Subject: Two-component glue dispensing machine for can potting

Hello,

We supply workshop equipment to firms that pot small electrical parts in cans. They now weigh and stir resin and hardener by hand, and throw away too much of it. We need a semi-automatic machine that stores both liquids, meters them, mixes them and dispenses the glue at a bench. We expect to build 120 a year.

It must give 1 to 12 ml/s of mixed glue at ratios from 1:1 to 10:1, set by the operator and repeated from shot to shot. The liquids are unheated, up to 3 Pa s and 1.4 kg/l, without abrasive fillers. Working pressure is 25 bar. Each store holds at least 25 litres and comes out for cleaning. A 0.6 litre can is filled without a pause, and nothing may drip afterwards.

The cans are 80 mm across and 142 mm high. They stand on the customer's bench: 815 mm high, 1,340 x 865 mm, 360 mm to the left of the machine. The filling place is 155 mm from the bench's near end and 435 mm from its front edge. The operator must be able to move the outlet at least 350 mm sideways by hand, to purge. Glue lines must stay clear of hands and cans. We stock disposable static mixers with a 19 mm bell, for a 7/8-9 thread.

The floor unit may take 1.2 x 0.9 m and stand 1.8 m high. Two people must be able to roll it; keep it under 250 kg dry, without the bench. Supply is 220 V, 50 Hz from a 10 A socket, and air at 0.5 to 0.7 MPa. An emergency stop or loss of air must halt the feed and shut the outlet without software. IEC 60204-1 applies.

We have general metalworking, welding, machining and assembly, and regular suppliers for castings, mouldings, pressings, gears, springs, heat treatment, coatings and electronics.

Regards,
Product manager, dispensing equipment

# The design

**What the glue asks for**

A 0.6 litre can at 12 ml/s takes 50 s of unbroken flow. At 10:1, about 545 ml of that is resin. A metering cylinder for one shot would need a 60 mm bore and 193 mm of stroke, and a refill before the next can. A gear pump runs as long as the shot lasts, and the liquids carry no abrasive that would soon wear it. I choose one gear pump for each liquid.

One motor with change gears could drive both, but each new ratio would then mean opening the machine. Two stepper motors let the ratio be set on a screen. A plain stepper can lose steps unseen and spoil the mix, so each motor has an encoder. When one lags, its driver tells the PLC, which ends the shot.

The gears have module 1.25, 24 teeth and 15 mm width. They move 2π x 1.25² x 24 x 15 = 3.5 cc a turn, so 12 ml/s needs about 205 rpm. At 25 bar the torque is 2.5 MPa x 3,500 mm³ / 2π = 1.4 N m. A NEMA 23 stepper gives about 1 N m at 1,025 rpm. Through a 5:1 planetary gearbox at 95% that is 4.7 N m. Shearing 3 Pa s resin in the 0.015 mm gaps beside the gears takes about 1.3 N m more, I estimate. That still leaves room for packing friction and for 32 bar.

Hose bore matters as much as the pump. At 3 Pa s and 12 ml/s, a 7 mm bore loses 128 x 3 x 12e-6 / (π x 0.007⁴) = 6.1 bar a metre. The run is about 3 m, so the hose takes some 18 of the 25 bar. A smaller bore is out of the question.

**Cabinet and tanks**

Tanks, pumps and electrics side by side would overrun the 1.2 m width, so I stack them. Pumps stand on the floor deck behind the lower doors. Tanks stand above them at the back and keep their inlets flooded. At 3 Pa s and 12 ml/s the 13 mm suction hose still loses 0.5 bar a metre. Whether the pumps fill is to be worked out; if not, it must be wider. The switchgear hangs in front of the tanks, with a welded, sealed bulkhead between.

Each tank is 304 sheet, 270 mm across with a 480 mm shell and a coned bottom. The shell holds 26.9 litres and the bottom 1.7. Full at 1.4 kg/l, that weighs about 393 N. The tanks lift out through a hatch in the top, with 5 mm in front of and behind the 320 mm rim.

The frame is 40 x 40 x 2 mm S235 tube, sawn, drilled in a jig and welded. A folded shell without a frame would need stiffening at every door opening, and at 120 a year press tools are not worth making. Panels, doors and console are laser-cut sheet. The console leans back 40 degrees and brings the screen's centre to about 1.14 m.

**From cabinet to can**

The outlet works 515 to 915 mm to the left of the cabinet. I could hang it on an arm from the cabinet. But the cabinet rolls, so every knock or move of it would shift the nozzle, which must stay over an 80 mm can. So I split the jobs: an overhead boom carries the hoses and leads, and a rail on the bench carries the head.

The boom is 25 x 2 mm stainless tube, clamped in a split 6061 holder on a cabinet post with 4 mm walls. It slides 236 mm in and 347 mm out and tilts 8 degrees either way. At full reach, 50 N at the tip and the boom's own weight need about 51 N m. The M12 pivot screw clamps the faces with 20 kN, which I expect to hold 110 N m. It is set once and stays clamped.

On a plain round rail the head would swing down, because it hangs 95 mm in front. Head and hoses weigh about 6 kg, so the turning moment is 60 N x 95 mm = 5.7 N m. A bought 30 mm ball spline takes 130 N m and also rolls easily by hand. Even at mid-span, 60 N would bend it only about 0.2 mm. A thumb screw locks the carriage. A rail end and a nylon buffer stop it 400 mm apart, and spare hose hangs in hairpin loops.

**A valve that shuts by itself**

A valve in the cabinet would leave 3 m of hose to ooze after each shot, so the twin valve sits directly above the mixer. Resin and hardener stay apart down to the nose, so only the disposable mixer ever holds mixed glue.

Each needle opens downward and shuts upward. On shutting, 4 mm of a 6 mm needle leaves the liquid, 0.11 ml, which helps to draw back the last drop. An open window between the liquid and air seals shows any leak and keeps resin out of the cylinder.

The 25 mm piston on its 10 mm rod has 412 mm² and gives 206 N at 0.5 MPa. A spring in the stroke knob shuts the needle without air, with 110 N shut and 144 N open. That leaves 62 N for opening. At 32 bar the liquid pushes down on the shut poppet with 3.2 x 32.9 mm² = 105 N, which leaves 5 N. A spring 5% weak would let it open, so holding at 32 bar isn't shown.

The stop button, two 28 bar pressure switches and a 4.5 bar air switch are in series with the drive contactor and both solenoids. Any of them stops the pumps and releases the valves without the PLC. At 32 bar a relief valve on each pump returns flow to the suction.

**Making the pieces**

The pump plates, gears and shafts are 420 stainless, machined soft, hardened and then ground, because running clearances decide the leakage. Total end play is 0.03 mm. The drive shaft runs in plain bushes wetted by the liquid. PTFE packing seals it and can be tightened from outside, which a lip seal cannot.

Pump and gearbox share a bent 4 mm bracket. A milled mount would align them better, but an Oldham coupling takes 2.5 mm of offset, and I expect 1.7 mm from bending at worst.

Valve body, cylinders and boom blocks are milled 6061, anodised; casting patterns would not pay at this volume. The seats are turned acetal. The drip trays are vacuum formed in HDPE, without seams, and slide out through the lower doors. Motors, gearboxes, ball spline, castors, fittings and mixers are bought, and so are the controls, apart from one small interface board.

**Assembly and service**

The frame is welded and coated first. Castors and air parts follow. Each pump is built and coupled on its bracket, then goes in as a set. The wired backplate, console and doors come next, then the tanks from above and the rear panel. Boom and rail are fitted last, then the valve on its carriage.

Two glue hoses, four air tubes and the hand button's leads rise through one grommet in the shelf and one in the top. Swivel nuts let a hose come off without twisting. After a stop the check valve keeps up to 32 bar in it, which must first be let out through the outlet; a gauge has to show that it is gone. For service, the packing nut is reached with the coupling guard off, and the mixer comes off with one nut.

**Check against the brief**

- Output of 1 to 12 ml/s: the top end is met by pump speed and torque, but at 3 Pa s the pressure margin is small; to be tested. The hose leaves about 7 bar for fittings, valve and mixer. Their losses must be added up first; if they take more, the resin hose needs a wider bore. At 1 ml/s and 10:1 the hardener flow is only 0.09 ml/s, less than the slip that I estimate at 25 bar, so this corner is missed, except at low back pressure. With a slip of 0.15 ml/s it reaches up to 0.15 x 11 = 1.65 ml/s at 10:1, and down to about 5.7:1 at 1 ml/s. The hardener line needs a flow meter that reads down to 0.09 ml/s, so that the PLC can speed up the pump to make good the slip. It must also pass the 6 ml/s of a 1:1 shot at 3 Pa s without using up the small pressure margin; its size, place and lead are still to be worked out.
- Ratio and repeatability: missed in the corner around 1 ml/s and 10:1, as above; otherwise to be tested. I estimate that a 100 mPa s hardener slips back 0.15 ml/s at 25 bar. At 10:1 and 12 ml/s its flow is only 1.1 ml/s, so slip is about 14%. It must be calibrated by weighing at working pressure. The encoders show a lost step, but not slip.
- 25 litres each, removable: met, 28.6 litres to the brim.
- 0.6 litre without a pause: met.
- No drip: to be tested.
- Can height: not shown. The nozzle clears the rim by only 5 mm (962 against 957 mm), with a mixer that reaches 160 mm below the valve. The buyer must tell us the length of the stocked ones; longer ones need longer stand risers.
- Mixer fit: met, 7/8-9 thread, and a 19.4 mm bore in the nut for the 19 mm bell.
- Filling place: met, 515 - 360 = 155 mm from the bench's near end and 435 mm from its front edge.
- Sideways travel: met, 400 mm. I estimate at least 85 mm of spare line at the far stop; to be tested.
- Lines clear of hands and cans: to be tested with an operator.
- Floor space: met, 1,033 x 786 mm over knobs and raised handles; the boom overhangs the bench. Height: met, 1,633 mm at the tower light, and under 1.7 m with the boom fully out and raised.
- Mass: estimated at 180 to 210 kg dry; to be weighed, and rolled by two people as a test. Full, the floor unit weighs up to about 290 kg. On an uneven floor two castors may carry nearly all of that, 290 / 2 = 145 kg each, which would overload castors for 100 kg by 45%. I choose heavy-duty ones for 200 kg each, as the 145 kg rests on an estimated mass and an even split. Their nylon wheels are only 65 mm across, which keeps the cabinet low. It is still rolled only with empty tanks.
- Supply: met on the electrical side, about 450 W, or 2 A. Air at 0.5 MPa leaves 62 N to open each needle against seal friction; to be tested.
- Stop and loss of air: the circuit meets it, but the needles miss it at 32 bar without air. The spring's 5 N margin there ignores seal friction, and five sliding O-rings on each stem will take more than 5 N. Each needle needs a stronger spring, and a wider air piston to open against it; both are to be sized from measured friction, and closing is then to be tested.
- IEC 60204-1: to be tested. The doors open without a key, so all mains terminals are finger-safe.

**Open points**

The model that follows doesn't have these yet, and all hold up its release:

- for safety: stronger needle springs with wider pistons, and a gauge after each check valve
- for the ratio: hardener flow meter

design.py (build123d, millimetres) builds the pieces and their assembly, and ends with product, the parts list, where each made piece names the folder of its shop programs. Its other words: bodies: what moves as one, the first standing still; joins: how the copies of a body hold; joints: a tree, each at 0 in the pose drawn; stops: copies that meet at the end of a range; couples: gears, screws, belts and cables; springs: their two ends; cables: drawn only; order: each copy with the way it comes from, and how far; show: about six seconds of the product at work; carries: the load of its use; yearly: how many are made in a year; spec: the ratings, loads, sizes and flows of such a product; drives: what moves each axis; tools: tool points with their payload; tolerances: datums, sizes and fits that matter, by piece. Part 1 of 5:

FILE: design.py
"""Two-component meter-mix potting machine: cabinet, two tanks, two gear pumps, hose boom, bench rail and twin valve."""
import math
from typing import NamedTuple

from build123d import *


CUT = Mode.SUBTRACT
LOW = (Align.CENTER, Align.CENTER, Align.MIN)
HIGH = (Align.CENTER, Align.CENTER, Align.MAX)
WAYS = {"+X": (1, 0, 0), "-X": (-1, 0, 0), "+Y": (0, 1, 0), "-Y": (0, -1, 0), "+Z": (0, 0, 1), "-Z": (0, 0, -1)}
RIGHT, LEFT, BACK, FRONT, UP, DOWN = WAYS.values()
SIDES = (-1, 1)  # resin A on the left, hardener B on the right
CENTRE = [(0, 0)]


class Bore(NamedTuple):
    """Equal holes entered from one face: drilled, tapped, reamed, sunk (flat floor) or bored (flat floor, H7)."""
    kind: str
    face: str
    level: float
    spots: list
    d: float
    depth: float
    through: bool = False
    fine: float = 0
    pilot_depth: float = 0

    @property
    def pitch(self):
        return self.fine or COARSE[self.d]

    @property
    def drill(self):
        """Diameter and full-diameter depth of the drill that opens the hole."""
        if self.kind == "tapped":
            return round((self.d - self.pitch) * 20) / 20, self.pilot_depth or self.depth + (0 if self.through else 3 * self.pitch)
        if self.kind == "reamed":
            return self.d - 0.2, self.depth + (0 if self.through else 1)
        return self.d, self.depth

    @property
    def mouths(self):
        k = "XYZ".index(self.face[1])
        return [Vector(*spot[:k], self.level, *spot[k:]) for spot in self.spots]


def sin(a):
    return math.sin(math.radians(a))


def cos(a):
    return math.cos(math.radians(a))


def tan(a):
    return math.tan(math.radians(a))


def corners(u, v, u0=0, v0=0):
    return [(u0 + a * u, v0 + b * v) for a in SIDES for b in SIDES]


def circle_of(d, count, start=0):
    return [(d / 2 * cos(start + k * 360 / count), d / 2 * sin(start + k * 360 / count)) for k in range(count)]


# ---------------------------------------------------------------- standards
COARSE = {3: 0.5, 4: 0.7, 5: 0.8, 6: 1, 8: 1.25, 10: 1.5, 12: 1.75}
CLEAR = {3: 3.4, 4: 4.5, 5: 5.5, 6: 6.6, 8: 9, 12: 12.5}
CLINCH_HOLE, CLINCH_H, SMALL_CLINCH_HOLE, STANDOFF_D = 8.7, 4, 5.4, 4.2
RIVET_HOLE, RIVET_HEAD, RIVET_THREAD = 6, 1, (-3.2, -8)  # M4 rivet nut, as set
LEAD_IN, DRILL_POINT = 0.5, 140
UNC_78 = (22.22, 2.822)  # 7/8-9 bell mixer thread
G14, G38, G12 = (13.16, 1.337), (16.66, 1.337), (20.96, 1.814)  # ISO 228 pipe threads
STUD_L = {G14: 12, G38: 12, G12: 14}  # ISO 1179 studs, which seal with a ring on the flat face of a port threaded 1 deeper
STUD_CORD, STUD_GROOVE = 1.5, 1.2

# ---------------------------------------------------------------- cabinet
WIDTH, BASE_Z, MID_Z, KNEE_Z, TOP_Z, SLOPE = 1000, 100, 580, 1000, 1260, 40
DEPTH = 740
TUBE, TUBE_WALL, POST_WALL, INNER_R = 40, 2, 4, 1
HALF = TUBE / 2
SPAN, SIDE_SPAN, SIDE_X = WIDTH - 2 * TUBE, DEPTH - 2 * TUBE, WIDTH / 2 - HALF
SLOPE_L, BROW_Y = (TOP_Z - KNEE_Z) / cos(SLOPE), (TOP_Z - KNEE_Z) * tan(SLOPE)
KNEE_MITRE, BROW_MITRE = SLOPE / 2, (90 - SLOPE) / 2
FLOOR_Z, SHELF_Z = BASE_Z + TUBE, MID_Z + HALF
BAY_W, LOWER_H, UPPER_H = (SPAN - TUBE) / 2, MID_Z - HALF - FLOOR_Z, KNEE_Z - TUBE - SHELF_Z
LOWER_Z, UPPER_Z = FLOOR_Z + LOWER_H / 2, SHELF_Z + UPPER_H / 2
BEARER_X = 140
POST_H, POST_Y = 203, BROW_Y + HALF
PANEL_T, DOOR_T, LID_T, DECK_T = 1.5, 1.2, 2, 2.5  # the console is as thick as the decks
DECK_W, DECK_D = SPAN + 20, SIDE_SPAN - 4
VENT_PITCH = 10
PANEL_SET = 3  # side panels lie this far inside the frame
PAD, PAD_T, CASTOR_IN, WHEEL_D, TRAIL = 90, 12, 62, 65, 22
REAR_W, REAR_H, REAR_Z = WIDTH - 16, TOP_Z - BASE_Z - 16, (TOP_Z + BASE_Z) / 2
REAR_ROWS, REAR_COLUMNS = (-440, 0, 440), (-200, 200)
REAR_RAIL_Z = (BASE_Z + HALF, MID_Z, TOP_Z - HALF)
REAR_SCREWS = [(s * SIDE_X, v) for s in SIDES for v in REAR_ROWS] + [(u, z - REAR_Z) for u in REAR_COLUMNS for z in REAR_RAIL_Z]

DOOR_GAP, DOOR_DEPTH, DOOR_SWING = 2.5, 20, 133
DOOR_W, DOOR_X = BAY_W - 2 * DOOR_GAP, (BAY_W + TUBE) / 2
PIVOT_IN, PIVOT_Y = 20, 10
HINGE_X = SPAN / 2 - DOOR_GAP - PIVOT_IN
HANDLE_X, HANDLE_L, HANDLE_PITCH, HANDLE_AXIS, BOW_REACH = 64, 104, 64, 7, 29
BUSH_D, BUSH_FLANGE = 7, 2  # a door rests on its lower bush, with 1 of play above
CATCH_SCREWS = [(10, -17), (10, 17)]

CONSOLE_W, CONSOLE_END, CONSOLE_LIP = SPAN - 2 * RIVET_HEAD, 370, 30  # the lips spring to the welded frame's width
CONSOLE_TOP = CONSOLE_END - BROW_Y
LIP_START = 40  # up the slope from the knee
SLOPE_SCREWS, TOP_SCREWS = (70, 265), (75, 125)
CONTROL_S, BUTTON_X, BUTTON_HOLE = 177, (180, 230, 280), 22.3  # IEC 60947 22 mm holes
SCREEN, SCREEN_CUT, SCREEN_DEPTH = (204, 150), (192, 138), 28
SCREEN_CLAMPS = corners(70, 60)
TOWER_AT, TOWER_D, TOWER_BASE, TIER_H = (362, 258), 50, 178, 62
TOWER_SCREWS = circle_of(60, 3, 230)
HOSE_EXIT, HOSE_HOLE, WIRE_HOLE = (-255, 322), 76, 20
TETHER_AT = (-54, 280)
LID_D = DEPTH - TUBE - CONSOLE_END
LID_Y, LEDGE = CONSOLE_END + LID_D / 2, (20, 5, 290)

# ---------------------------------------------------------------- boom
PIVOT_Z, SPACER_T, BLOCK_W, BLOCK_H = 1390, 10, 40, 80
PIVOT_X = -SPAN / 2 + SPACER_T + BLOCK_W / 2
BOOM_D, BOOM_TIP, BOOM_TAIL, BOOM_TILT = 25, 580, 450, 4.5
BOOM_BACK, BOOM_UP = 22, 29
BOOM_WALL, BOOM_PLUG, PLUG_GRIP = 2, 3, 1
BOOM_L = BOOM_TIP + BOOM_TAIL - 2 * BOOM_PLUG
TRUNNION_D, TRUNNION_L, STOP_R, STOP_SEAT, TILT_LIMIT = 24, 14, 28, 12, 8.1
HOLDER_D, HOLDER_LOW, HOLDER_TOP, SLIT = 58, -39, 46, 2
CLAMP_AT, CLAMP_RISE, LOCK_Y, DOWEL_UP = (6, 46), 10, 12, 15
BLOCK_SCREWS = [(0, -28), (0, 28)]
BUNDLE_D, HOSE_D, AIR_D = 32, 14, 6
BUNDLE_UP = (BOOM_D + BUNDLE_D) / 2
TIE_W, TAIL_TIE_AT, TAIL_TIE_W = 4, 376, 18
STRAIGHT_TIES, LEANING_TIE, TRIMMED_TIES, TIP_TIES = (-282, -335), -298, (-258, -407), (-524, -548)
WRAP_CUFFS = ((-172, -196), (-218, -250), (-432, -474))
SPACER_HOLES = [Bore("tapped", "+X", SPACER_T, CENTRE, 8, SPACER_T, True), Bore("tapped", "+X", SPACER_T, BLOCK_SCREWS, 6, SPACER_T, True),
                Bore("reamed", "+X", SPACER_T, [(0, DOWEL_UP)], 6, SPACER_T, True)]
BLOCK_HOLES = [Bore("bored", "+Y", HALF, CENTRE, TRUNNION_D, TRUNNION_L + 1), Bore("drilled", "+Y", HALF, CENTRE, CLEAR[12], TUBE, True),
               Bore("reamed", "+Y", HALF, [(0, -STOP_R)], 10, STOP_SEAT), Bore("sunk", "-Y", -HALF, CENTRE, 25, 14.5),
               Bore("drilled", "+X", BLOCK_W / 2, BLOCK_SCREWS, CLEAR[6], BLOCK_W, True), Bore("sunk", "+X", BLOCK_W / 2, BLOCK_SCREWS, 11, 8),
               Bore("tapped", "+X", BLOCK_W / 2, [(LOCK_Y, 0)], 8, 10, True)]
HOLDER_HOLES = [Bore("tapped", "-Y", -TRUNNION_L, CENTRE, 12, 29), Bore("sunk", "-Y", 0, [(0, -STOP_R)], 18, 9),
                Bore("bored", "+X", BLOCK_W / 2, [(BOOM_BACK, BOOM_UP)], BOOM_D + 0.06, BLOCK_W, True),
                Bore("drilled", "+Z", HOLDER_TOP, [CLAMP_AT], CLEAR[8], HOLDER_TOP - BOOM_UP),
                Bore("tapped", "+Z", HOLDER_TOP, [CLAMP_AT], 8, 36)]

# ---------------------------------------------------------------- frame tubes: outside length, mitre at each end, holes
PLATE_SCREWS = corners(443, 180)
HINGE_SPOTS = [(PIVOT_Y - HALF, SPAN / 2 + s * HINGE_X) for s in SIDES]
EARTH_X, SHELF_EARTH_Y, REAR_EARTH_Z, CONSOLE_EARTH_Z = -420, (130, 650), 680, TOP_Z - 18
LUG_T, LUG_L, LUG_AXIS = 0.8, 15, 2.5
LUG_MOUTH = (LUG_L, 0, LUG_T + LUG_AXIS)
CRUSH_SLEEVE = (12, 1.5, TUBE - POST_WALL)


def wall_holes(face, spots, d=RIVET_HOLE, wall=TUBE_WALL):
    return Bore("drilled", face, HALF if face[0] == "+" else -HALF, spots, d, wall, True)


def tube_wall(name):
    return POST_WALL if name == "post" else TUBE_WALL


TUBES = {
    "front upright": (KNEE_Z - BASE_Z, 0, KNEE_MITRE, [wall_holes("+Y", [(0, z - BASE_Z) for z in (LOWER_Z, UPPER_Z)])]),
    "left slope tube": (SLOPE_L, KNEE_MITRE, BROW_MITRE, [wall_holes("+X", [(0, s) for s in SLOPE_SCREWS])]),
    "right slope tube": (SLOPE_L, KNEE_MITRE, BROW_MITRE, [wall_holes("-X", [(0, s) for s in SLOPE_SCREWS])]),
    "left top tube": (DEPTH - BROW_Y, BROW_MITRE, 45, [wall_holes("+X", [(0, s) for s in TOP_SCREWS])]),
    "right top tube": (DEPTH - BROW_Y, BROW_MITRE, 45, [wall_holes("-X", [(0, s) for s in TOP_SCREWS])]),
    "rear upright": (TOP_Z - BASE_Z, 45, 0, [wall_holes("-Y", [(0, TOP_Z - REAR_Z - v) for v in REAR_ROWS])]),
    "door rail": (SPAN, 0, 0, [wall_holes("-X", HINGE_SPOTS, BUSH_D)]),
    "middle rail": (SPAN, 0, 0, [wall_holes(face, HINGE_SPOTS, BUSH_D) for face in ("-X", "+X")]),
    "rear rail": (SPAN, 0, 0, [wall_holes("+Y", [(0, SPAN / 2 + u) for u in REAR_COLUMNS])]),
    "side rail": (SIDE_SPAN, 0, 0, [wall_holes("+Y", [(0, SIDE_SPAN / 2)], 4)]),  # weld vent
    "lower mullion": (LOWER_H, 0, 0, [wall_holes(face, [(y, LOWER_H / 2 + z) for y, z in CATCH_SCREWS]) for face in ("-X", "+X")]),
    "upper mullion": (UPPER_H, 0, 0, [wall_holes(face, [(y, UPPER_H / 2 + z) for y, z in CATCH_SCREWS]) for face in ("-X", "+X")]),
    "post": (POST_H, 0, 0, [*(wall_holes(face, [(0, PIVOT_Z - TOP_Z)], d, POST_WALL) for face, d in (("-X", CLEAR[12]), ("+X", CLEAR[8]))),
                            wall_holes("+X", [(0, PIVOT_Z - TOP_Z + DOWEL_UP)], 6.3, POST_WALL)]),
}

# ---------------------------------------------------------------- bench rail
BENCH_Z, BENCH_X, BENCH_Y, BENCH_T = 815, (-2200, -860), (85, 950), 35
HEAD_AT = (-1015, 520, 1122)
RAIL_D, RAIL_BACK, RAIL_UP = 30, 95, 215
RAIL_Y, RAIL_Z = HEAD_AT[1] + RAIL_BACK, HEAD_AT[2] + RAIL_UP
STAND_X, RAIL_L = -984, 1100  # far end and its stand
TRAVERSE, BUFFER = 400, (12, 20)
SPLINE_NUT, SPLINE_KEY, SPLINE_SEAT, SPLINE_KEYWAY, BALL_D = (45, 80), (4, 26), 20, 24.3, 4  # ball spline of size 30
STAND_D, STAND_WALL, STAND_T, FOOT = 25, 3, 6, (140, 90)
FOOT_SCREWS = corners(56, 32)
BRACE_D, BRACE_H, BRACE_LEAN, BRACE_TOP = 12, 303, 3, 21
SLEEVE_D, SLEEVE_WALL, SLEEVE_L = 33.7, 4, 100  # EN 10255 heavy pipe, DN 25
SLEEVE_Z = 2 * STAND_T + BRACE_H
COLUMN_L = BRACE_H + STAND_T + 40
RISER_TOP = RAIL_Z - BENCH_Z - 22
RISER_L = RISER_TOP - STAND_T - COLUMN_L
SLEEVE_HOLES = [Bore("tapped", "+Y", SLEEVE_D / 2, [(0, 20), (0, 80)], 4, 5, True)]
END_W, END_D, END_LOW, END_BEVEL = 36, 42, -48, (14, 26)
RAIL_BOLT_IN, RISER_SCREW_Z = 10, -35
END_HOLES = [Bore("sunk", "-X", -END_W / 2, CENTRE, RAIL_D + 0.1, END_W / 2), Bore("sunk", "-Z", END_LOW, CENTRE, STAND_D + 0.3, 26),
             Bore("drilled", "+Y", END_D / 2, [(-RAIL_BOLT_IN, 0)], CLEAR[8], 10, True), Bore("tapped", "+Y", END_D / 2, [(0, RISER_SCREW_Z)], 6, 10, True)]
CARRIAGE_W, CARRIAGE_Y, CARRIAGE_Z, HANGER_TOP = SPLINE_NUT[1], (-65, 36), (-27, 27), 21
CARRIAGE_X = STAND_X - (END_W + CARRIAGE_W) / 2 - HEAD_AT[0]
CARRIAGE_NOSE, CARRIAGE_HEEL, LOCK_X = -20, (-58, 24), -47  # the heel behind the rail takes the lock knob and meets the buffer
BUFFER_X = HEAD_AT[0] + CARRIAGE_X + CARRIAGE_HEEL[0] - TRAVERSE - BUFFER[0] / 2 - STAND_X
RAIL_HOLES = [Bore("tapped", "+Y", RAIL_D / 2, [(-RAIL_BOLT_IN, 0)], 8, 16), Bore("tapped", "-Y", -RAIL_D / 2, [(RAIL_BOLT_IN - RAIL_L, 0)], 8, 16),
              Bore("tapped", "+Y", RAIL_D / 2, [(BUFFER_X, 0)], 6, 13)]
HANGER_SCREWS = corners(9, 14, -6, -3)
CARRIAGE_HOLES = [Bore("bored", "+X", CARRIAGE_W / 2, CENTRE, SPLINE_NUT[0], CARRIAGE_W / 2 - CARRIAGE_HEEL[0], True),
                  Bore("tapped", "-Y", CARRIAGE_Y[0], [(x - CARRIAGE_X, z) for x, z in HANGER_SCREWS], 5, 11.5),
                  Bore("tapped", "+Y", CARRIAGE_Y[1], CENTRE, 4, 14, True), Bore("tapped", "+Y", CARRIAGE_Y[1], [(LOCK_X, 0)], 8, 14, True)]
CAN_D, CAN_H = 80, 142
TUB_D, TUB_H = (104, 126), 112
CANS = [HEAD_AT[:2], (-1342, 280), (-1436, 290), (-1524, 295), (-1625, 270), (-1708, 262), (-1690, 350), (-1775, 345)]

# ---------------------------------------------------------------- twin valve: heights from the underside of the outlet block
VALVE_W, VALVE_D, SPLIT_Z, VALVE_TOP, NEEDLE_X = 78, 40, 22, 104, 20
NEEDLES = [(s * NEEDLE_X, 0) for s in SIDES]
WINDOW, WINDOW_Z, WINDOW_R = (20, 32), 66, 3.5  # corner radius
STROKE, NEEDLE_D, ROD_D, PISTON_D, RUN = 4, 6, 10, 25, 0.04  # RUN: running clearance
CHAMBER_D, SKIRT_D, SEAT_Z, SEAT_H, THROAT_D, INLET_Z, SEAL_Z = 16, 12, 32, 5, 7, 46, 53.5
SEAT_CONE_D, GALLERY_D, GALLERY_TOP, SPOT_FACE_D, GLAND_Z = 8.8, 9, 52, 17, WINDOW_Z - 0.5
SEAL_MOUTH_Z, SEAL_LEAD_L, SEAL_LEAD_ANGLE = GLAND_Z - 8, 0.8, 20  # ISO 3601-2 lead-in for the needle's O-rings
NEEDLE_HOLE = NEEDLE_D + 0.4  # the piston rod alone guides the needle, which floats in its rings
BODY_SCREWS, OUTLET_SCREWS, JOINT_SCREWS = [(0, 40), (0, 55)], corners(31.5, 5, 0, 11), corners(12, 14.5)
BARREL_W, BARREL_H, CAP_H, TIE_SCREWS, AIR_PORTS = 38, 37, 7, corners(14, 14), (12.5, 31)
FLUTE_D, FLUTE_DEPTH = 18, 0.6
FLUTES = [(0, s * ((BARREL_W + FLUTE_D) / 2 - FLUTE_DEPTH)) for s in SIDES]
GASKET, GASKET_T, GASKET_SEAT, NOSE_PORT_X = (62, 22), 1.5, 1.2, 4
CHANNEL_W, CHANNEL_DEPTH, NOSE_L = 6, 7, 17
BELL_Z, BELL_H = -14, 7.5
ROD_GROOVE_D, ROD_GROOVE_W, BARREL_GROOVE_Z, CAP_GROOVE_Z = 13.2, 2.5, 2.5, 1.5
BARREL_SPIGOT, CAP_RING, HANGER_T, HANGER_NECK = 18, (28.6, 1.4), 10, 46
VALVE_HOLES = [
    Bore("bored", "-Z", SPLIT_Z, NEEDLES, CHAMBER_D, SEAT_Z + SEAT_H - SPLIT_Z), Bore("sunk", "-Z", SPLIT_Z, NEEDLES, GALLERY_D, GALLERY_TOP - SPLIT_Z),
    Bore("tapped", "-Z", SPLIT_Z, JOINT_SCREWS, 4, 9),
    Bore("reamed", "+Z", VALVE_TOP, NEEDLES, BARREL_SPIGOT, VALVE_TOP - WINDOW_Z - WINDOW[1] + WINDOW_R / 2, True),
    Bore("sunk", "+Z", WINDOW_Z + 1, NEEDLES, SPOT_FACE_D, WINDOW_Z + 1 - GLAND_Z),
    Bore("tapped", "+Z", GLAND_Z, NEEDLES, 12, 7.1, fine=1, pilot_depth=GLAND_Z - SEAL_MOUTH_Z), Bore("sunk", "+Z", GLAND_Z, NEEDLES, GALLERY_D, GLAND_Z - SEAL_Z),
    Bore("drilled", "-Z", GALLERY_TOP, NEEDLES, NEEDLE_HOLE, SEAL_Z - GALLERY_TOP, True),
    Bore("tapped", "+Z", VALVE_TOP, [(x + u, v) for x, _ in NEEDLES for u, v in TIE_SCREWS], 4, 12),
    *(Bore("tapped", face, s * VALVE_W / 2, [(0, INLET_Z)], G14[0], STUD_L[G14] + 1, fine=G14[1], pilot_depth=15.5) for s, face in zip(SIDES, ("-X", "+X"))),
    *(Bore("drilled", face, s * VALVE_W / 2, [(0, INLET_Z)], 7, VALVE_W / 2 - NEEDLE_X) for s, face in zip(SIDES, ("-X", "+X"))),
    Bore("drilled", "-Y", -VALVE_D / 2, BODY_SCREWS, CLEAR[4], VALVE_D, True), Bore("sunk", "-Y", -VALVE_D / 2, BODY_SCREWS, 7.5, 4.5)]
OUTLET_HOLES = [
    Bore("drilled", "+Z", SPLIT_Z, [(s * NOSE_PORT_X, 0) for s in SIDES], 4, SPLIT_Z + NOSE_L, True),
    Bore("drilled", "+Z", SPLIT_Z, JOINT_SCREWS, CLEAR[4], SPLIT_Z, True), Bore("sunk", "-Z", 0, JOINT_SCREWS, 7.5, 4.5),
    Bore("drilled", "-Y", -VALVE_D / 2, OUTLET_SCREWS, CLEAR[3] + 0.1, VALVE_D, True), Bore("sunk", "-Y", -VALVE_D / 2, OUTLET_SCREWS, 6, 3.5)]
BARREL_HOLES = [Bore("sunk", "+Z", BARREL_H, CENTRE, *CAP_RING), Bore("bored", "+Z", BARREL_H - CAP_RING[1], CENTRE, PISTON_D, 28 - CAP_RING[1]),
                Bore("reamed", "+Z", BARREL_H - 28, CENTRE, ROD_D, 12, True), Bore("drilled", "+Z", BARREL_H, TIE_SCREWS, CLEAR[4], BARREL_H, True),
                Bore("tapped", "+X", BARREL_W / 2, [(0, z) for z in AIR_PORTS], 5, 5)]
CAP_HOLES = [Bore("reamed", "-Z", -3, CENTRE, ROD_D, CAP_H + 3, True), Bore("drilled", "-Z", 0, TIE_SCREWS, CLEAR[4], CAP_H, True),
             Bore("sunk", "+Z", CAP_H, TIE_SCREWS, 7.5, 4)]
HAND_Z, HAND_SCREWS = 162, [(-15, 0), (15, 0)]  # shot button behind the hanger
HANGER_HOLES = [Bore("tapped", "-Y", 0, BODY_SCREWS, 4, HANGER_T, True), Bore("tapped", "-Y", 0, OUTLET_SCREWS + [(x, HAND_Z) for x, _ in HAND_SCREWS], 3, HANGER_T, True),
                Bore("drilled", "-Y", 0, [(x, RAIL_UP + z) for x, z in HANGER_SCREWS], CLEAR[5], HANGER_T, True)]
COCK_L, ELBOW_REACH, ELBOW_RISE, SWIVEL_L, HOSE_END_L, CHECK_L = 50, 22, 22, 60, 46, 40
TEE_L, TEE_BRANCH, SENSOR_L, RELIEF_L = 45, (22, 0, 19), 60, 56
NIPPLE_HEX, NIPPLE_L, UNION_NUT = 8, 18, (10, 21.5, 25)  # ISO 8434-6 union with a 60 degree cone; the nut's mouth, lip and back
# Hairpins of spare hose ahead of the boom: apex from the head, lean and radius
HOSE_LOOPS, AIR_LOOP, LOOP_WAY = (((82, -440, 252), 6, 46), ((252, -455, 256), 29, 46)), ((74, -420, 254), -20, 26), (0.3, -1, 0)
MIXER_TIP, MIXER_BORE, ELEMENTS = -160, 10, 12

# ---------------------------------------------------------------- metering pump, about its drive shaft
MODULE, TEETH, GEAR_W, BACKLASH = 1.25, 24, 15, 0.08
CENTRES = MODULE * TEETH
PUMP_MID = -CENTRES / 2
AXLES = [(0, 0), (0, -CENTRES)]
PORT_PLATE, PORT_T, PORT_BEVEL, ROUND_D, COVER_T = (90, 100), 30, 12, 86, 18
END_PLAY, TIP_PLAY, JOURNAL_PLAY = 0.03, 0.07, 0.03  # ground fits: at 25 bar a hardener of 100 mPa s slips back by 0.15 ml/s
POCKET_D = MODULE * (TEETH + 2) + TIP_PLAY
PLATE_RING_R, PLATE_CORD, PLATE_GROOVE = 20.5, 2, (2.7, 1.5)  # an O-ring runs round both pockets in each joint
SHAFT_D, SHAFT_ENDS, PUMP_BUSH = 12, (-56, 92), (12, 14, 10)  # ISO 3547 wrapped bush; its bore is sized last, to H6, after it is pressed in
KEY, KEY_SEAT, KEY_TOP = (4, 12), 3.5, 7.8  # DIN 6885 A 4 x 4 x 12
GEAR_Z = -PORT_T - GEAR_W
GEAR_SEAT = (GEAR_Z + 1, -PORT_T - 1)  # H6/h6 under the drive gear, so that its tips stay off the pocket's wall
KEY_Z = (GEAR_Z + GEAR_W / 2, 82)
STACK_SCREWS, PUMP_SCREWS, SEAL_SCREWS = corners(29, 19, 0, PUMP_MID), corners(36, 37, 0, PUMP_MID), circle_of(44, 3, 30)
DOWELLED, UNDOWELLED = STACK_SCREWS[1:3], STACK_SCREWS[::3]
PUMP_PORTS = [(s * 11, PUMP_MID) for s in SIDES]
RELIEF_D, RELIEF_LAND = 8, 3.5  # two recesses let out what the meshing teeth shut in
SEAL_FLANGE, SEAL_FLANGE_T, PACKING, PACKING_Z, FOLLOWER_L = 56, 8, (12, 20, 4.4), 6, 16.8  # rings of 5, squeezed by 12%
PORT_HOLES = [
    Bore("bored", "-Z", -PORT_T, AXLES[:1], PUMP_BUSH[1], PORT_T, True), Bore("bored", "-Z", -PORT_T, AXLES[1:], SHAFT_D, 14),
    Bore("bored", "-Z", -PORT_T, DOWELLED, 10, 5), Bore("tapped", "-Z", -PORT_T, STACK_SCREWS, 6, 14),
    Bore("drilled", "-Z", -PORT_T, PUMP_PORTS, 12, 21), Bore("drilled", "-Z", -PORT_T, PUMP_SCREWS, CLEAR[6], PORT_T, True),
    Bore("bored", "+Z", 0, CENTRE, 24, 3.6), Bore("tapped", "+Z", 0, SEAL_SCREWS, 5, 9.5),
    *(Bore("tapped", face, s * PORT_PLATE[0] / 2, [(PUMP_MID, -PORT_T / 2)], G38[0], STUD_L[G38] + 1, fine=G38[1], pilot_depth=16) for s, face in zip(SIDES, ("-X", "+X"))),
    *(Bore("drilled", face, s * PORT_PLATE[0] / 2, [(PUMP_MID, -PORT_T / 2)], 10, 33) for s, face in zip(SIDES, ("-X", "+X")))]
CAVITY_HOLES = [Bore("drilled", "+Z", GEAR_W, PUMP_PORTS, 12, GEAR_W, True), Bore("drilled", "+Z", GEAR_W, UNDOWELLED, CLEAR[6], GEAR_W, True),
                Bore("bored", "+Z", GEAR_W, DOWELLED, 10, GEAR_W, True), Bore("sunk", "+Z", GEAR_W, AXLES, POCKET_D, GEAR_W, True)]
COVER_HOLES = [Bore("bored", "+Z", 0, AXLES[:1], PUMP_BUSH[1], 12), Bore("bored", "+Z", 0, AXLES[1:], SHAFT_D, 9),
               Bore("bored", "+Z", 0, DOWELLED, 10, 7), Bore("drilled", "+Z", 0, STACK_SCREWS, CLEAR[6], COVER_T, True),
               Bore("sunk", "+Z", 0, [(s * (RELIEF_D + RELIEF_LAND) / 2, PUMP_MID) for s in SIDES], RELIEF_D, 1.5)]
# The seats of bushes, idler pin and dowels, and the pockets, are ground after hardening
PORT_SEATS, COVER_SEATS, CAVITY_SEATS = PORT_HOLES[:3], COVER_HOLES[:3], CAVITY_HOLES[2:]
BRACKET_T, BRACKET_R, BRACKET_L, BRACKET_W, AXIS_H, BRACKET_TOP = 4, 5, 128, 120, 76, 36
BRACKET_SCREWS = corners(33, 28, 0, BRACKET_L / 2)
GUARD_W, GUARD_H, GUARD_FOOT, GUARD_L = 130, 116, 22, 120
GUARD_SCREWS = [(s * (GUARD_W / 2 + 13), BRACKET_L / 2) for s in SIDES]
GEARBOX_L, GEARBOX_PILOT, GEARBOX_SCREWS, RATIO = 70, 40, circle_of(52, 4, 45), 5  # 60 mm planetary, round flange
MOTOR_W, MOTOR_L, MOTOR_PILOT, MOTOR_SCREWS = 57, 76, 38.1, corners(23.57, 23.57)  # NEMA 23
ENCODER_D, ENCODER_L = 44, 20  # behind the motor, clear of its screws
PUMP_X, PUMP_Y = 170, 230
STOOL_W, STOOL_H, DRIP_AT, DRIP_HOLE = 290, 40, 44, 40  # each pump set bridges its own tray, and drains into it under the gland
TRAY, TRAY_Y, TRAY_T, TRAY_DRAFT, TRAY_R = (270, 550, 25), 335, 2.6, 10, (25, 6)
TRAY_Z = FLOOR_Z + DECK_T
PUMP_Z = TRAY_Z + STOOL_H + AXIS_H
STOOL_SCREWS = BRACKET_SCREWS + GUARD_SCREWS
MAINS_GLAND, PEDAL_GLAND = (-400, 540), (-435, 490)
PEDAL_SPRING_AT, PEDAL_SEATS = (0, -70), (10, 27)

# ---------------------------------------------------------------- tanks of 28 litres
TANK_X, TANK_Y, TANK_Z, TANK_D, TANK_H, TANK_T = 230, LID_Y, 655, 270, 480, 1.5  # lids and tanks lift out through the top hatch
DISH_H, DISH_SKIRT, DISH_FLAT, DISH_R, DISH_HOLE = 50, 18, 28, 12, 20
RIM_D, RIM_T, TANK_LID_T, LID_GASKET_T, LID_GAP = 320, 8, 4, 3, 2.5
LID_KNOBS, FILLER_AT, FILLER, PROBE_AT = circle_of(298, 6), (0, 55), (102, 2, 65), (90, 0)
RIM_HOLES = [Bore("tapped", "+Z", RIM_T, LID_KNOBS, 8, RIM_T, True)]
PROBE_HOLE, PROBE_RISE = 22, 12
PROBE_HOLES = [Bore("tapped", "+Z", PROBE_RISE, CENTRE, 16, PROBE_RISE + TANK_LID_T, True, fine=1.5)]
LEG_T, LEG_W, LEG_H, LEG_FOOT, LEG_HOLE = 3, 30, 110, 50, 36
LEG_SCREWS = [(s * TANK_X + x, TANK_Y + y) for s in SIDES for x, y in circle_of(TANK_D + 2 * LEG_HOLE, 4, 45)]
BOSS_L, TANK_COCK_L, STRAINER_L, TAIL_L = 50, 60, 70, 52
BOSS_HOLES = [Bore("drilled", "-Z", -BOSS_L, CENTRE, 15, BOSS_L + TANK_T, True), Bore("tapped", "-Z", -BOSS_L, CENTRE, G12[0], STUD_L[G12] + 1, fine=G12[1])]
SHELF_HOSES = (0, HOSE_EXIT[1])
SLACK_LOOP = [(0, 560, 90), (0, 640, 90), (80, 720, 180), (250, 720, 180), (340, 810, 90), (300, 890, 35)]  # x, z and heading
PAD_HOLES = [Bore("tapped", "+Z", PAD_T, [(CASTOR_IN - PAD / 2, CASTOR_IN - PAD / 2)], 12, PAD_T, True)]

# ---------------------------------------------------------------- backplate, about its middle
PLATE, PLATE_T, PLATE_Y, PLATE_Z = (910, 420), 3, 245, 820
STRAP = (40, 5, TOP_Z - TUBE - SHELF_Z - DECK_T)
STRAP_X = PLATE_SCREWS[-1][0] + 7
STRAP_HOLES = [Bore("tapped", "-Y", -STRAP[1] / 2, [(-7, PLATE_Z + v - SHELF_Z - DECK_T) for _, v in PLATE_SCREWS[:2]], 5, STRAP[1], True)]
SIGNAL_V, DIN_V, POWER_V, LOW_V = 180, 80, -20, -130
DUCT_L, DUCT_PITCH, DIN_U, DIN_L = 820, 20, -210, 430
TERMINAL_U, BREAKER_U, CONTACTOR_U, LOGIC_U, PLC_U = -400, -320, -260, -200, -80
SUPPLY_U, DRIVER_U, BOARD_U, EARTH_BAR_U, PEDAL_U = -260, (40, 180), 260, -425, -40
HAND_U, VALVE_U, SENSOR_U, WIRE_W = -100, 270, 320, 20
DUCT_SCREWS = [(u, v) for v in (SIGNAL_V, POWER_V) for u in (-370, 10, 370)]
DIN_SCREWS = [(DIN_U + u, DIN_V) for u in (-170, 45, 205)]
SUPPLY_SCREWS = corners(114, 40, SUPPLY_U, LOW_V)
DRIVER_SCREWS = [(u + s * 56, LOW_V) for u in DRIVER_U for s in SIDES]
EARTH_BAR_SCREWS = [(EARTH_BAR_U, LOW_V + 20 + s * 36) for s in SIDES]
GEAR_SCREWS = DUCT_SCREWS + SUPPLY_SCREWS + DRIVER_SCREWS + EARTH_BAR_SCREWS
EAR_T = 2
BOARD, BOARD_T, BOARD_HOLES, STANDOFF_L = (200, 70), 1.6, corners(94, 29), 10
BOARD_PLUGS = {"supply": (-60, 26), "logic": (-40, 26), "stop": (-20, 26), "contactor": (0, 26), "outputs": (40, 26),
               "driver A": (-60, -26), "driver B": (-40, -26), "valve A": (2, -26), "valve B": (20, -26), "fan": (70, 26),
               "pressure A": (60, -26), "pressure B": (40, -26), "air": (80, -26)}
STANDOFFS = [(BOARD_U + u, DIN_V + v) for u, v in BOARD_HOLES]
SHELF_WIRES = [(u, PLATE_Y - PLATE_T - WIRE_W) for u in (TERMINAL_U, PEDAL_U, *DRIVER_U, HAND_U, VALVE_U, SENSOR_U)]
FAN_AT, FAN_SCREWS = (100, 250), corners(35.75, 35.75)  # 80 mm fan; side panels count from their lower front corner
REGULATOR_AT, AIR_INLET_AT, REGULATOR_SCREWS, AIR_SWITCH_AT, AIR_OUT = (480, 300), (600, 200), [(-14, 0), (14, 0)], (-36, 20, -24), -70
SOLENOID_AT, SOLENOID_SCREWS, SOLENOID_H = [(120, 250), (250, 250)], [(-10, 0), (10, 0)], 22
ISOLATOR_AT, ISOLATOR_D, ISOLATOR_L, ISOLATOR_T, ISOLATOR_SCREWS = (110, 110), 50, 60, 4, corners(28, 28)
# The bulkhead shuts the switchgear off from tanks and hoses: welded and sealed to shelf and side panels, with a gasket under the console
BULKHEAD_Y, BULKHEAD_TOP, BULKHEAD_SEAL_L, ENTRY_AT, ENTRY_D = 272, TOP_Z - DECK_T - 3, 906, (0, 1180), 32
ENTRY_WIRES = [(-8, 0), (8, 0), (0, -8)]


# ---------------------------------------------------------------- turned outlines (radius, z) and grooves (root diameter, z, z)
def stepped(*steps, edge=LEAD_IN):
    """An outline from (diameter, from, to) lengths, with each outer corner chamfered."""
    points = []
    for k, (d, z0, z1) in enumerate(steps):
        below, above = (steps[j][0] if 0 <= j < len(steps) else 0 for j in (k - 1, k + 1))
        points += [(d / 2 - edge, z0), (d / 2, z0 + edge)] if d - below > 2 * edge else [(d / 2, z0)]
        points += [(d / 2, z1 - edge), (d / 2 - edge, z1)] if d - above > 2 * edge else [(d / 2, z1)]
    return points


HINGE_PIN, HINGE_PIN_RELIEF = [(1.9, -13), (2.35, -12.5), (2.35, -5.1), (3, -4.5), (3, 0), *stepped((11, 0, 6))], (4.6, -1.6, 0)
POPPET_TOP, ROD_END, PISTON_Z, ROD_STEP, ROD_TOP = SEAT_Z + 1.5, 86, (122, 131), 166, 188
KNOB_Z = VALVE_TOP + BARREL_H + CAP_H + STROKE
NEEDLE = stepped((4, 26, POPPET_TOP), (NEEDLE_D - RUN, POPPET_TOP, 80), (4, 80, 93))
TOMMY_HOLES = [Bore("drilled", "+Y", NEEDLE_D / 2, [(0, 77.5)], 2, NEEDLE_D, True)]
NEEDLE_RELIEFS = [(3, POPPET_TOP - 1.5, POPPET_TOP), (3, 80, 81.5)]
NEEDLE_WAIST = (4, POPPET_TOP + 1.5, 43)
POPPET = [(SEAT_CONE_D / 2 - LEAD_IN, 25), (SEAT_CONE_D / 2, 25.5), (SEAT_CONE_D / 2, SEAT_Z), (SEAT_CONE_D / 2 + SEAT_Z - POPPET_TOP, POPPET_TOP)]
POPPET_HOLES = [Bore("tapped", "+Z", POPPET_TOP, CENTRE, 4, POPPET_TOP - POPPET[0][1], True)]
SKIRT_END = SPLIT_Z - GASKET_SEAT - SEAT_Z
SEAT, SEAT_GROOVE = stepped((CHAMBER_D + 0.06, SKIRT_END, SEAT_H), edge=0.3), (13.6, 2, 4)
SEAT_BORE = [(SKIRT_D / 2, SKIRT_END), (SKIRT_D / 2, 0), (SEAT_CONE_D / 2, 0), (THROAT_D / 2, (SEAT_CONE_D - THROAT_D) / 2), (THROAT_D / 2, SEAT_H)]
PISTON = stepped((ROD_D - RUN, ROD_END, PISTON_Z[0]), (PISTON_D - 0.1, *PISTON_Z), (ROD_D - RUN, PISTON_Z[1], ROD_STEP), (8, ROD_STEP, ROD_TOP))
PISTON_GROOVES = [(21.7, 125.2, 127.8), (6.2, ROD_STEP, ROD_STEP + 2.5)]
PISTON_HOLES = [Bore("tapped", "-Z", ROD_END, CENTRE, 4, 9)]
# The spring in the knob shuts the needle without air: 8.5 N/mm, 110 N shut and 144 N open, against 105 N on the poppet at 32 bar
# Seal friction takes more than the 5 N left, so shutting at 32 bar still needs a stronger spring and a wider piston
SPRING_WIRE, SPRING_D, SPRING_COILS, SPRING_FREE, SPRING_L = 2, 16, 7, 39, 26
KNOB_L, KNOB_GROOVE = 56, (19, 33, 34.5)
KNOB = stepped((20, 0, KNOB_L))
KNOB_HOLES = [Bore("sunk", "-Z", 0, CENTRE, SPRING_D + 0.5, SPRING_L - STROKE), Bore("tapped", "-Z", 0, CENTRE, 8, 49), Bore("drilled", "+Z", KNOB_L, CENTRE, 8.5, 8)]
GLAND_AF, GLAND_HEAD = 14, 5
GLAND, GLAND_RELIEF = stepped((10.6, -7.8, -6), (12, -6, 0)), (10.6, -1.6, 0)
GLAND_HOLES = [Bore("drilled", "-Z", -7.8, CENTRE, NEEDLE_HOLE, 7.8 + GLAND_HEAD, True)]
PEG_HOLES = [Bore("drilled", "+Z", GLAND_HEAD, circle_of(10, 2), 2, 3)]  # for a pin key through the cylinder's pilot bore
NOSE, NOSE_RELIEF = [(7.5, -NOSE_L), (8, 0.5 - NOSE_L), (8, BELL_Z), (9.6, BELL_Z), (UNC_78[0] / 2, BELL_Z + 1.5), (UNC_78[0] / 2, 0)], (18.4, -4.4, 0)
MIXER_NUT = [(10.5, -23.5), (19, -3), (19, -1.5), (18.5, -1)]
MIXER_NUT_HOLES = [Bore("drilled", "+Z", -1, CENTRE, 15, 22.5, True), Bore("tapped", "+Z", -1, CENTRE, UNC_78[0], 16, fine=UNC_78[1], pilot_depth=BELL_H - BELL_Z - 1)]
PUMP_SHAFT_STEPS = [(SHAFT_D - JOURNAL_PLAY, SHAFT_ENDS[0], GEAR_SEAT[0]), (SHAFT_D, *GEAR_SEAT), (SHAFT_D - JOURNAL_PLAY, GEAR_SEAT[1], SHAFT_ENDS[1])]
PUMP_SHAFT = stepped(*PUMP_SHAFT_STEPS)
IDLER_PIN = stepped((SHAFT_D - JOURNAL_PLAY, GEAR_Z - 8, -PORT_T + 1), (SHAFT_D + 0.03, -PORT_T + 1, -PORT_T + 14))
SEAL_HOUSING = stepped((24 - RUN, -2, 0), (SEAL_FLANGE, 0, SEAL_FLANGE_T), (30, SEAL_FLANGE_T, 28))
SEAL_BORE = [(6.25, -2), (6.25, PACKING_Z), (PACKING[1] / 2, PACKING_Z), (PACKING[1] / 2, 27), (PACKING[1] / 2 + 0.5, 28)]
SEAL_RELIEF, GLAND_THREAD = (27.8, 12, 16), (30, 1.5)
SEAL_HOLES = [Bore("drilled", "+Z", SEAL_FLANGE_T, SEAL_SCREWS, CLEAR[5], SEAL_FLANGE_T, True)]
FOLLOWER, FOLLOWER_HOLES = stepped((PACKING[1] - 0.1, 0, FOLLOWER_L)), [Bore("drilled", "+Z", FOLLOWER_L, CENTRE, 12.5, FOLLOWER_L, True)]
PACKING_NUT, NUT_LOCK_Z = stepped((40, 17, 41), edge=1), 22  # it draws up 3 more as the packing wears
PACKING_NUT_HOLES = [Bore("drilled", "-Z", 17, CENTRE, 13, 24, True), Bore("tapped", "-Z", 17, CENTRE, GLAND_THREAD[0], 16.5, fine=GLAND_THREAD[1], pilot_depth=19)]
SPANNER_HOLES = [Bore("drilled", face, s * 20, [(0, 36)], 4, 3) for s, face in zip(SIDES, ("-X", "+X"))]
NUT_LOCK_HOLES = [Bore("tapped", "+Y", 20, [(0, NUT_LOCK_Z)], 4, 6.5, True)]
PROBE_BOSS = stepped((PROBE_HOLE - 0.5, -TANK_LID_T, 0), (26, 0, PROBE_RISE))
TANK_BOSS = stepped((30, -BOSS_L, 0), (DISH_HOLE - 0.3, 0, TANK_T))


# ================================================================ features that many pieces share
def slab(x0, x1, y0, y1, z0, z1, mode=Mode.ADD):
    with Locations(((x0 + x1) / 2, (y0 + y1) / 2, (z0 + z1) / 2)):
        Box(abs(x1 - x0), abs(y1 - y0), abs(z1 - z0), mode=mode)


def pin(d, start, end, mode=Mode.ADD):
    way = Vector(end) - Vector(start)
    with Locations(Plane(start, z_dir=way)):
        Cylinder(d / 2, way.length, align=LOW, mode=mode)


def boss(d, z0, z1, spots=CENTRE, mode=Mode.ADD):
    with Locations(*[(x, y, min(z0, z1)) for x, y in spots]):
        Cylinder(d / 2, abs(z1 - z0), align=LOW, mode=mode)


def hexagon(flats, z0, z1, mode=Mode.ADD):
    with BuildSketch(Plane.XY.offset(z0)) as outline:
        RegularPolygon(flats / 2, 6, major_radius=False)
    extrude(outline.sketch, z1 - z0, mode=mode)


def anticlockwise(points):
    return points if sum(a[0] * b[1] - a[1] * b[0] for a, b in zip(points, points[1:] + points[:1])) > 0 else points[::-1]


def half_section(outside, inside=None):
    """The sketch that is revolved about Z; without an inside it reaches the axis."""
    inside = inside or [(0, outside[0][1]), (0, outside[-1][1])]
    with BuildSketch(Plane.XZ) as section:
        Polygon(*anticlockwise(outside + inside[::-1]), align=None)
    return section.sketch


def groove(root, z0, z1):
    revolve(half_section([(root, z0), (root, z1)], [(root / 2, z0), (root / 2, z1)]), Axis.Z, mode=CUT)


def holes(table):
    for bore in table:
        r, (drill, deep) = bore.d / 2, bore.drill
        outline = [(r + LEAD_IN, 0), (r, -LEAD_IN)] if bore.kind in ("reamed", "bored") else [(r, 0)]
        outline += [(r, -bore.depth)] + ([(drill / 2, -bore.depth), (drill / 2, -deep)] if deep > bore.depth else [])
        flat = bore.through or bore.pilot_depth or bore.kind in ("sunk", "bored")
        tip = deep + (0 if flat else drill / 2 / tan(DRILL_POINT / 2))
        tool = revolve(half_section(outline, [(0, 0), (0, -tip)]), Axis.Z, mode=Mode.PRIVATE)
        with Locations(*[Plane(mouth, z_dir=WAYS[bore.face]) for mouth in bore.mouths]):
            add(tool, mode=CUT)


def folded(plane, line, t, r):
    """The section of bent sheet: the metal lies left of the line, with inside radius r at each corner."""
    points = [Vector(p) for p in line]
    ways = [(b - a).normalized() for a, b in zip(points, points[1:])]
    lefts = [Vector(-w.Y, w.X) for w in ways]
    inner = [p + (a + b) * (t / (1 + a.dot(b))) for p, a, b in zip(points, lefts[:1] + lefts, lefts + lefts[-1:])]
    with BuildSketch(plane) as section:
        Polygon(*[(p.X, p.Y) for p in points + inner[::-1]], align=None)
        for k in range(1, len(points) - 1):
            radii = (r + t, r) if ways[k].dot(lefts[k - 1]) > 0 else (r, r + t)
            for corner, radius in zip((points[k], inner[k]), radii):
                fillet(section.vertices().sort_by_distance(corner)[0], radius)
    return section.sketch


def channel(width, depth):
    return [(-width / 2, depth), (-width / 2, 0), (width / 2, 0), (width / 2, depth)]


def pan(width, length, depth, t):
    """A sheet on z = 0 with its four edges folded up and its corners relieved."""
    relief = 2.5 * t
    extrude(folded(Plane.XZ, channel(width, depth), t, t), length / 2 - relief, both=True)
    extrude(folded(Plane.YZ, channel(length, depth), t, t), width / 2 - relief, both=True)


def vent_slots(at, count, length):
    with Locations(at), GridLocations(0, VENT_PITCH, 1, count):
        SlotOverall(length, 5, mode=CUT)


def make_ring(bore, outside, length):
    with BuildPart() as ring:
        boss(outside, 0, length)
        boss(bore, 0, length, mode=CUT)
    return ring.part


# ================================================================ cabinet
def frame_tube(name):
    """Square tube along Z; the mitres fall back from its -Y face."""
    length, start, end, table = TUBES[name]
    wall = tube_wall(name)
    with BuildPart() as tube:
        with BuildSketch():
            RectangleRounded(TUBE, TUBE, wall + INNER_R)
            RectangleRounded(TUBE - 2 * wall, TUBE - 2 * wall, INNER_R, mode=CUT)
        extrude(amount=length)
        with BuildSketch(Plane.YZ):
            Polygon((-HALF, 0), (HALF, TUBE * tan(start)), (HALF, length - TUBE * tan(end)), (-HALF, length), align=None)
        extrude(amount=TUBE, both=True, mode=Mode.INTERSECT)
        holes(table)
    return tube.part


def make_front_upright():
    return frame_tube("front upright")


def make_left_slope_tube():
    return frame_tube("left slope tube")


def make_right_slope_tube():
    return frame_tube("right slope tube")


def make_left_top_tube():
    return frame_tube("left top tube")


def make_right_top_tube():
    return frame_tube("right top tube")


def make_rear_upright():
    return frame_tube("rear upright")


def make_door_rail():
    return frame_tube("door rail")


def make_middle_rail():
    return frame_tube("middle rail")


def make_rear_rail():
    return frame_tube("rear rail")


def make_side_rail():
    return frame_tube("side rail")


def make_lower_mullion():
    return frame_tube("lower mullion")


def make_upper_mullion():
    return frame_tube("upper mullion")


def make_post():
    return frame_tube("post")


def make_post_cap():
    with BuildPart() as cap:
        with BuildSketch():
            RectangleRounded(TUBE, TUBE, POST_WALL + INNER_R)
        extrude(amount=DECK_T)
    return cap.part


def make_castor_pad():
    with BuildPart() as pad:
        with BuildSketch():
            RectangleRounded(PAD - 10, PAD - 10, 5)
        extrude(amount=PAD_T)
        holes(PAD_HOLES)
    return pad.part


def make_plate_strap():
    with BuildPart() as strap:
        Box(*STRAP, align=LOW)
        holes(STRAP_HOLES)
    return strap.part


def make_lid_ledge():
    with BuildPart() as ledge:
        Box(*LEDGE, align=LOW)
    return ledge.part


def on_deck(spots):
    return Locations(*[(x, y - DEPTH / 2) for x, y in spots])


def make_floor():
    with BuildPart() as floor:
        with BuildSketch():
            RectangleRounded(DECK_W, DECK_D, 3)
            with on_deck([MAINS_GLAND, PEDAL_GLAND]):
                Circle(16.3 / 2, mode=CUT)
        extrude(amount=DECK_T)
    return floor.part


def make_shelf():
    with BuildPart() as shelf:
        with BuildSketch():
            RectangleRounded(DECK_W, DECK_D, 3)
            for spots, d in ((LEG_SCREWS, CLINCH_HOLE), ([(s * TANK_X, TANK_Y) for s in SIDES], 80), ([SHELF_HOSES], HOSE_HOLE), (SHELF_WIRES, WIRE_HOLE), ([(EARTH_X, y) for y in SHELF_EARTH_Y], 4)):
                with on_deck(spots):
                    Circle(d / 2, mode=CUT)
        extrude(amount=DECK_T)
    return shelf.part


def lower_side(air):
    with BuildPart() as panel:
        with BuildSketch():
            Rectangle(SIDE_SPAN, LOWER_H, align=Align.MIN)
            if air:
                with Locations(REGULATOR_AT), Locations(*REGULATOR_SCREWS):
                    Circle(CLEAR[4] / 2, mode=CUT)
                with Locations(*SOLENOID_AT), Locations(*SOLENOID_SCREWS):
                    Circle(CLEAR[3] / 2, mode=CUT)
                with Locations(AIR_INLET_AT):
                    Circle(16.3 / 2, mode=CUT)
        extrude(amount=PANEL_T)
    return panel.part


def make_left_lower_panel():
    return lower_side(air=False)


def make_right_lower_panel():
    return lower_side(air=True)


def upper_side(fan):
    knee, top = KNEE_Z - TUBE * tan(KNEE_MITRE) - SHELF_Z, TOP_Z - TUBE - SHELF_Z
    with BuildPart() as panel:
        with BuildSketch():
            Polygon((0, 0), (SIDE_SPAN, 0), (SIDE_SPAN, top), ((top - knee) * tan(SLOPE), top), (0, knee), align=None)
            vent_slots(FAN_AT, 7, 60 if fan else 100)
            if fan:
                for middle, screws in ((FAN_AT, FAN_SCREWS), (ISOLATOR_AT, ISOLATOR_SCREWS)):
                    with Locations(middle), Locations(*screws):
                        Circle(CLEAR[4] / 2, mode=CUT)
                with Locations(ISOLATOR_AT):
                    Circle(ISOLATOR_D / 2 + 0.25, mode=CUT)
        extrude(amount=PANEL_T)
    return panel.part


def make_left_upper_panel():
    return upper_side(fan=False)


def make_right_upper_panel():
    return upper_side(fan=True)

def make_bulkhead():
    """It stands on the shelf, and steps round the top tubes and the console's lips."""
    side, lip = WIDTH / 2 - PANEL_SET - PANEL_T, CONSOLE_W / 2 - DECK_T - 0.5
    edge = [(side, SHELF_Z + DECK_T), (side, TOP_Z - TUBE), (lip, TOP_Z - TUBE), (lip, BULKHEAD_TOP)]
    with BuildPart() as wall:
        with BuildSketch():
            Polygon(*edge, *[(-x, z) for x, z in edge[::-1]], align=None)
            with Locations(ENTRY_AT):
                Circle(ENTRY_D / 2, mode=CUT)
        extrude(amount=DOOR_T)
    return wall.part


def make_rear_panel():
    with BuildPart() as panel:
        with BuildSketch():
            RectangleRounded(REAR_W, REAR_H, 5)
            with Locations(*REAR_SCREWS):
                Circle(2.5, mode=CUT)
            with Locations((-EARTH_X, REAR_EARTH_Z - REAR_Z)):
                Circle(2, mode=CUT)
            for s in SIDES:
                vent_slots((s * PUMP_X, LOWER_Z - REAR_Z), 8, 120)
        extrude(amount=PANEL_T)
    return panel.part


def make_console():
    """Slope and flat top in one sheet, about the middle of the knee."""
    rise, half, t = TOP_Z - KNEE_Z, CONSOLE_W / 2, DECK_T
    slope = Plane((0, 0, 0), RIGHT, (0, -cos(SLOPE), sin(SLOPE)))
    top = Plane((0, BROW_Y, rise), RIGHT, UP)
    with BuildPart() as console:
        extrude(folded(Plane.YZ, [(CONSOLE_END, rise - CONSOLE_LIP), (CONSOLE_END, rise), (BROW_Y, rise), (t * sin(SLOPE), t * cos(SLOPE))], t, t), half, both=True)
        for plane, start, end, screws in ((slope, LIP_START, SLOPE_L - 20, SLOPE_SCREWS), (top, 20, CONSOLE_TOP - 12, TOP_SCREWS)):
            with BuildSketch(plane), Locations(*[(s * half, (start + end) / 2) for s in SIDES]):
                Rectangle(5 * t, end - start + 4)
            extrude(amount=-t, mode=CUT)
            across = Plane(plane.from_local_coords((0, start)), RIGHT, plane.y_dir)
            extrude(folded(across, channel(CONSOLE_W, CONSOLE_LIP), t, t), end - start, dir=plane.y_dir)
            for s in screws:
                pin(5, plane.from_local_coords((-half, s, -HALF)), plane.from_local_coords((half, s, -HALF)), CUT)
        with BuildSketch(slope):
            with Locations((0, CONTROL_S)):
                RectangleRounded(*SCREEN_CUT, 1)
            with Locations(*[(x, CONTROL_S) for x in BUTTON_X]):
                Circle(BUTTON_HOLE / 2)
        extrude(amount=-t, mode=CUT)
        pin(4, (EARTH_X, CONSOLE_END - t, CONSOLE_EARTH_Z - KNEE_Z), (EARTH_X, CONSOLE_END, CONSOLE_EARTH_Z - KNEE_Z), CUT)
        boss(HOSE_HOLE, rise - t, rise, [HOSE_EXIT], CUT)
        boss(WIRE_HOLE, rise - t, rise, [TOWER_AT], CUT)
        boss(CLEAR[4], rise - t, rise, [TETHER_AT] + [(TOWER_AT[0] + x, TOWER_AT[1] + y) for x, y in TOWER_SCREWS], CUT)
    return console.part


def door(bay_height):
    """Face on z = 0, hinge edge toward -X; turned over it serves the other side."""
    height = bay_height - 2 * DOOR_GAP
    with BuildPart() as leaf:
        pan(DOOR_W, height, DOOR_DEPTH, DOOR_T)
        pin(CLINCH_HOLE, (DOOR_X - HINGE_X, -height / 2, PIVOT_Y), (DOOR_X - HINGE_X, height / 2, PIVOT_Y), CUT)
        pin(4, (-DOOR_W / 2, 0, PIVOT_Y), (DOOR_T - DOOR_W / 2, 0, PIVOT_Y), CUT)  # earth stud
        boss(CLEAR[4], 0, DOOR_T, [(DOOR_X - HANDLE_X, s * HANDLE_PITCH / 2) for s in SIDES], CUT)
    return leaf.part


def make_upper_door():
    return door(UPPER_H)


def make_lower_door():
    return door(LOWER_H)


def make_top_lid():
    with BuildPart() as lid:
        pan(SPAN - 2 * DOOR_GAP, LID_D - 2 * DOOR_GAP, CONSOLE_LIP, LID_T)
        with BuildSketch(), GridLocations(760, 0, 2, 1):
            SlotOverall(90, 25, rotation=90)
        extrude(amount=LID_T, mode=CUT)
    return lid.part


def tray_form(wall, height):
    """The tray's outside, or with a wall the room inside it."""
    width, length, depth = TRAY
    inset = (depth - wall) * tan(TRAY_DRAFT) + wall / cos(TRAY_DRAFT)
    with BuildPart(mode=Mode.PRIVATE) as form:
        with BuildSketch(Plane.XY.offset(wall)):
            RectangleRounded(width - 2 * inset, length - 2 * inset, TRAY_R[0] - inset)
        extrude(amount=height - wall, taper=-TRAY_DRAFT)
        fillet(form.edges().group_by(Axis.Z)[0], TRAY_R[1] - wall)
    return form.part


def make_drip_tray():
    """Seamless and loose: it holds 3 litres and slides out through the lower door."""
    outside, room = tray_form(0, TRAY[2]), tray_form(TRAY_T, TRAY[2] + 1)
    with BuildPart() as tray:
        add(outside)
        add(room, mode=CUT)
    return tray.part


def make_pump_stool():
    with BuildPart() as stool:
        extrude(folded(Plane.XZ, channel(STOOL_W, STOOL_H), BRACKET_T, BRACKET_R), BRACKET_L, dir=BACK)
        boss(CLINCH_HOLE, 0, BRACKET_T, STOOL_SCREWS, CUT)
        boss(DRIP_HOLE + 4, 0, BRACKET_T, [(0, DRIP_AT)], CUT)
    return stool.part


def make_hinge_pin():
    with BuildPart() as hinge:
        revolve(half_section(HINGE_PIN), Axis.Z)
        groove(*HINGE_PIN_RELIEF)
    return hinge.part


def make_backplate():
    with BuildPart() as plate:
        with BuildSketch():
            RectangleRounded(*PLATE, 5)
            for spots, d in ((PLATE_SCREWS, 6), (GEAR_SCREWS + DIN_SCREWS, SMALL_CLINCH_HOLE), (STANDOFFS, STANDOFF_D)):
                with Locations(*spots):
                    Circle(d / 2, mode=CUT)
        extrude(amount=-PLATE_T)
    return plate.part


def make_interface_board():
    with BuildPart() as board:
        Box(*BOARD, BOARD_T, align=LOW)
        boss(3.2, 0, BOARD_T, BOARD_HOLES, CUT)
    return board.part


# ================================================================ tanks
def make_tank_shell():
    return make_ring(TANK_D - 2 * TANK_T, TANK_D, TANK_H)


def dish_section():
    return folded(Plane.XZ, [(DISH_HOLE / 2, -TANK_T), (DISH_FLAT, -TANK_T), (TANK_D / 2, DISH_H - DISH_SKIRT), (TANK_D / 2, DISH_H)], TANK_T, DISH_R)


def make_tank_bottom():
    with BuildPart() as dish:
        revolve(dish_section(), Axis.Z)
    return dish.part


def make_tank_boss():
    with BuildPart() as outlet:
        revolve(half_section(TANK_BOSS), Axis.Z)
        holes(BOSS_HOLES)
    return outlet.part


def make_tank_rim():
    with BuildPart() as rim:
        boss(RIM_D, 0, RIM_T)
        boss(TANK_D + 0.3, 0, RIM_T, mode=CUT)
        holes(RIM_HOLES)
    return rim.part


def make_tank_leg():
    with BuildPart() as leg:
        extrude(folded(Plane.XZ, [(0, LEG_H), (0, 0), (LEG_FOOT, 0)], LEG_T, 4), LEG_W / 2, both=True)
        boss(7, 0, LEG_T, [(LEG_HOLE, 0)], CUT)
    return leg.part


def make_lid_gasket():
    with BuildPart() as gasket:
        boss(RIM_D, 0, LID_GASKET_T)
        boss(TANK_D - 2 * TANK_T, 0, LID_GASKET_T, mode=CUT)
        boss(CLEAR[8], 0, LID_GASKET_T, LID_KNOBS, CUT)
    return gasket.part


def make_tank_lid():
    with BuildPart() as lid:
        boss(RIM_D, 0, TANK_LID_T)
        boss(CLEAR[8], 0, TANK_LID_T, LID_KNOBS, CUT)
        boss(FILLER[0] - 2 * FILLER[1], 0, TANK_LID_T, [FILLER_AT], CUT)
        boss(PROBE_HOLE, 0, TANK_LID_T, [PROBE_AT], CUT)
    return lid.part
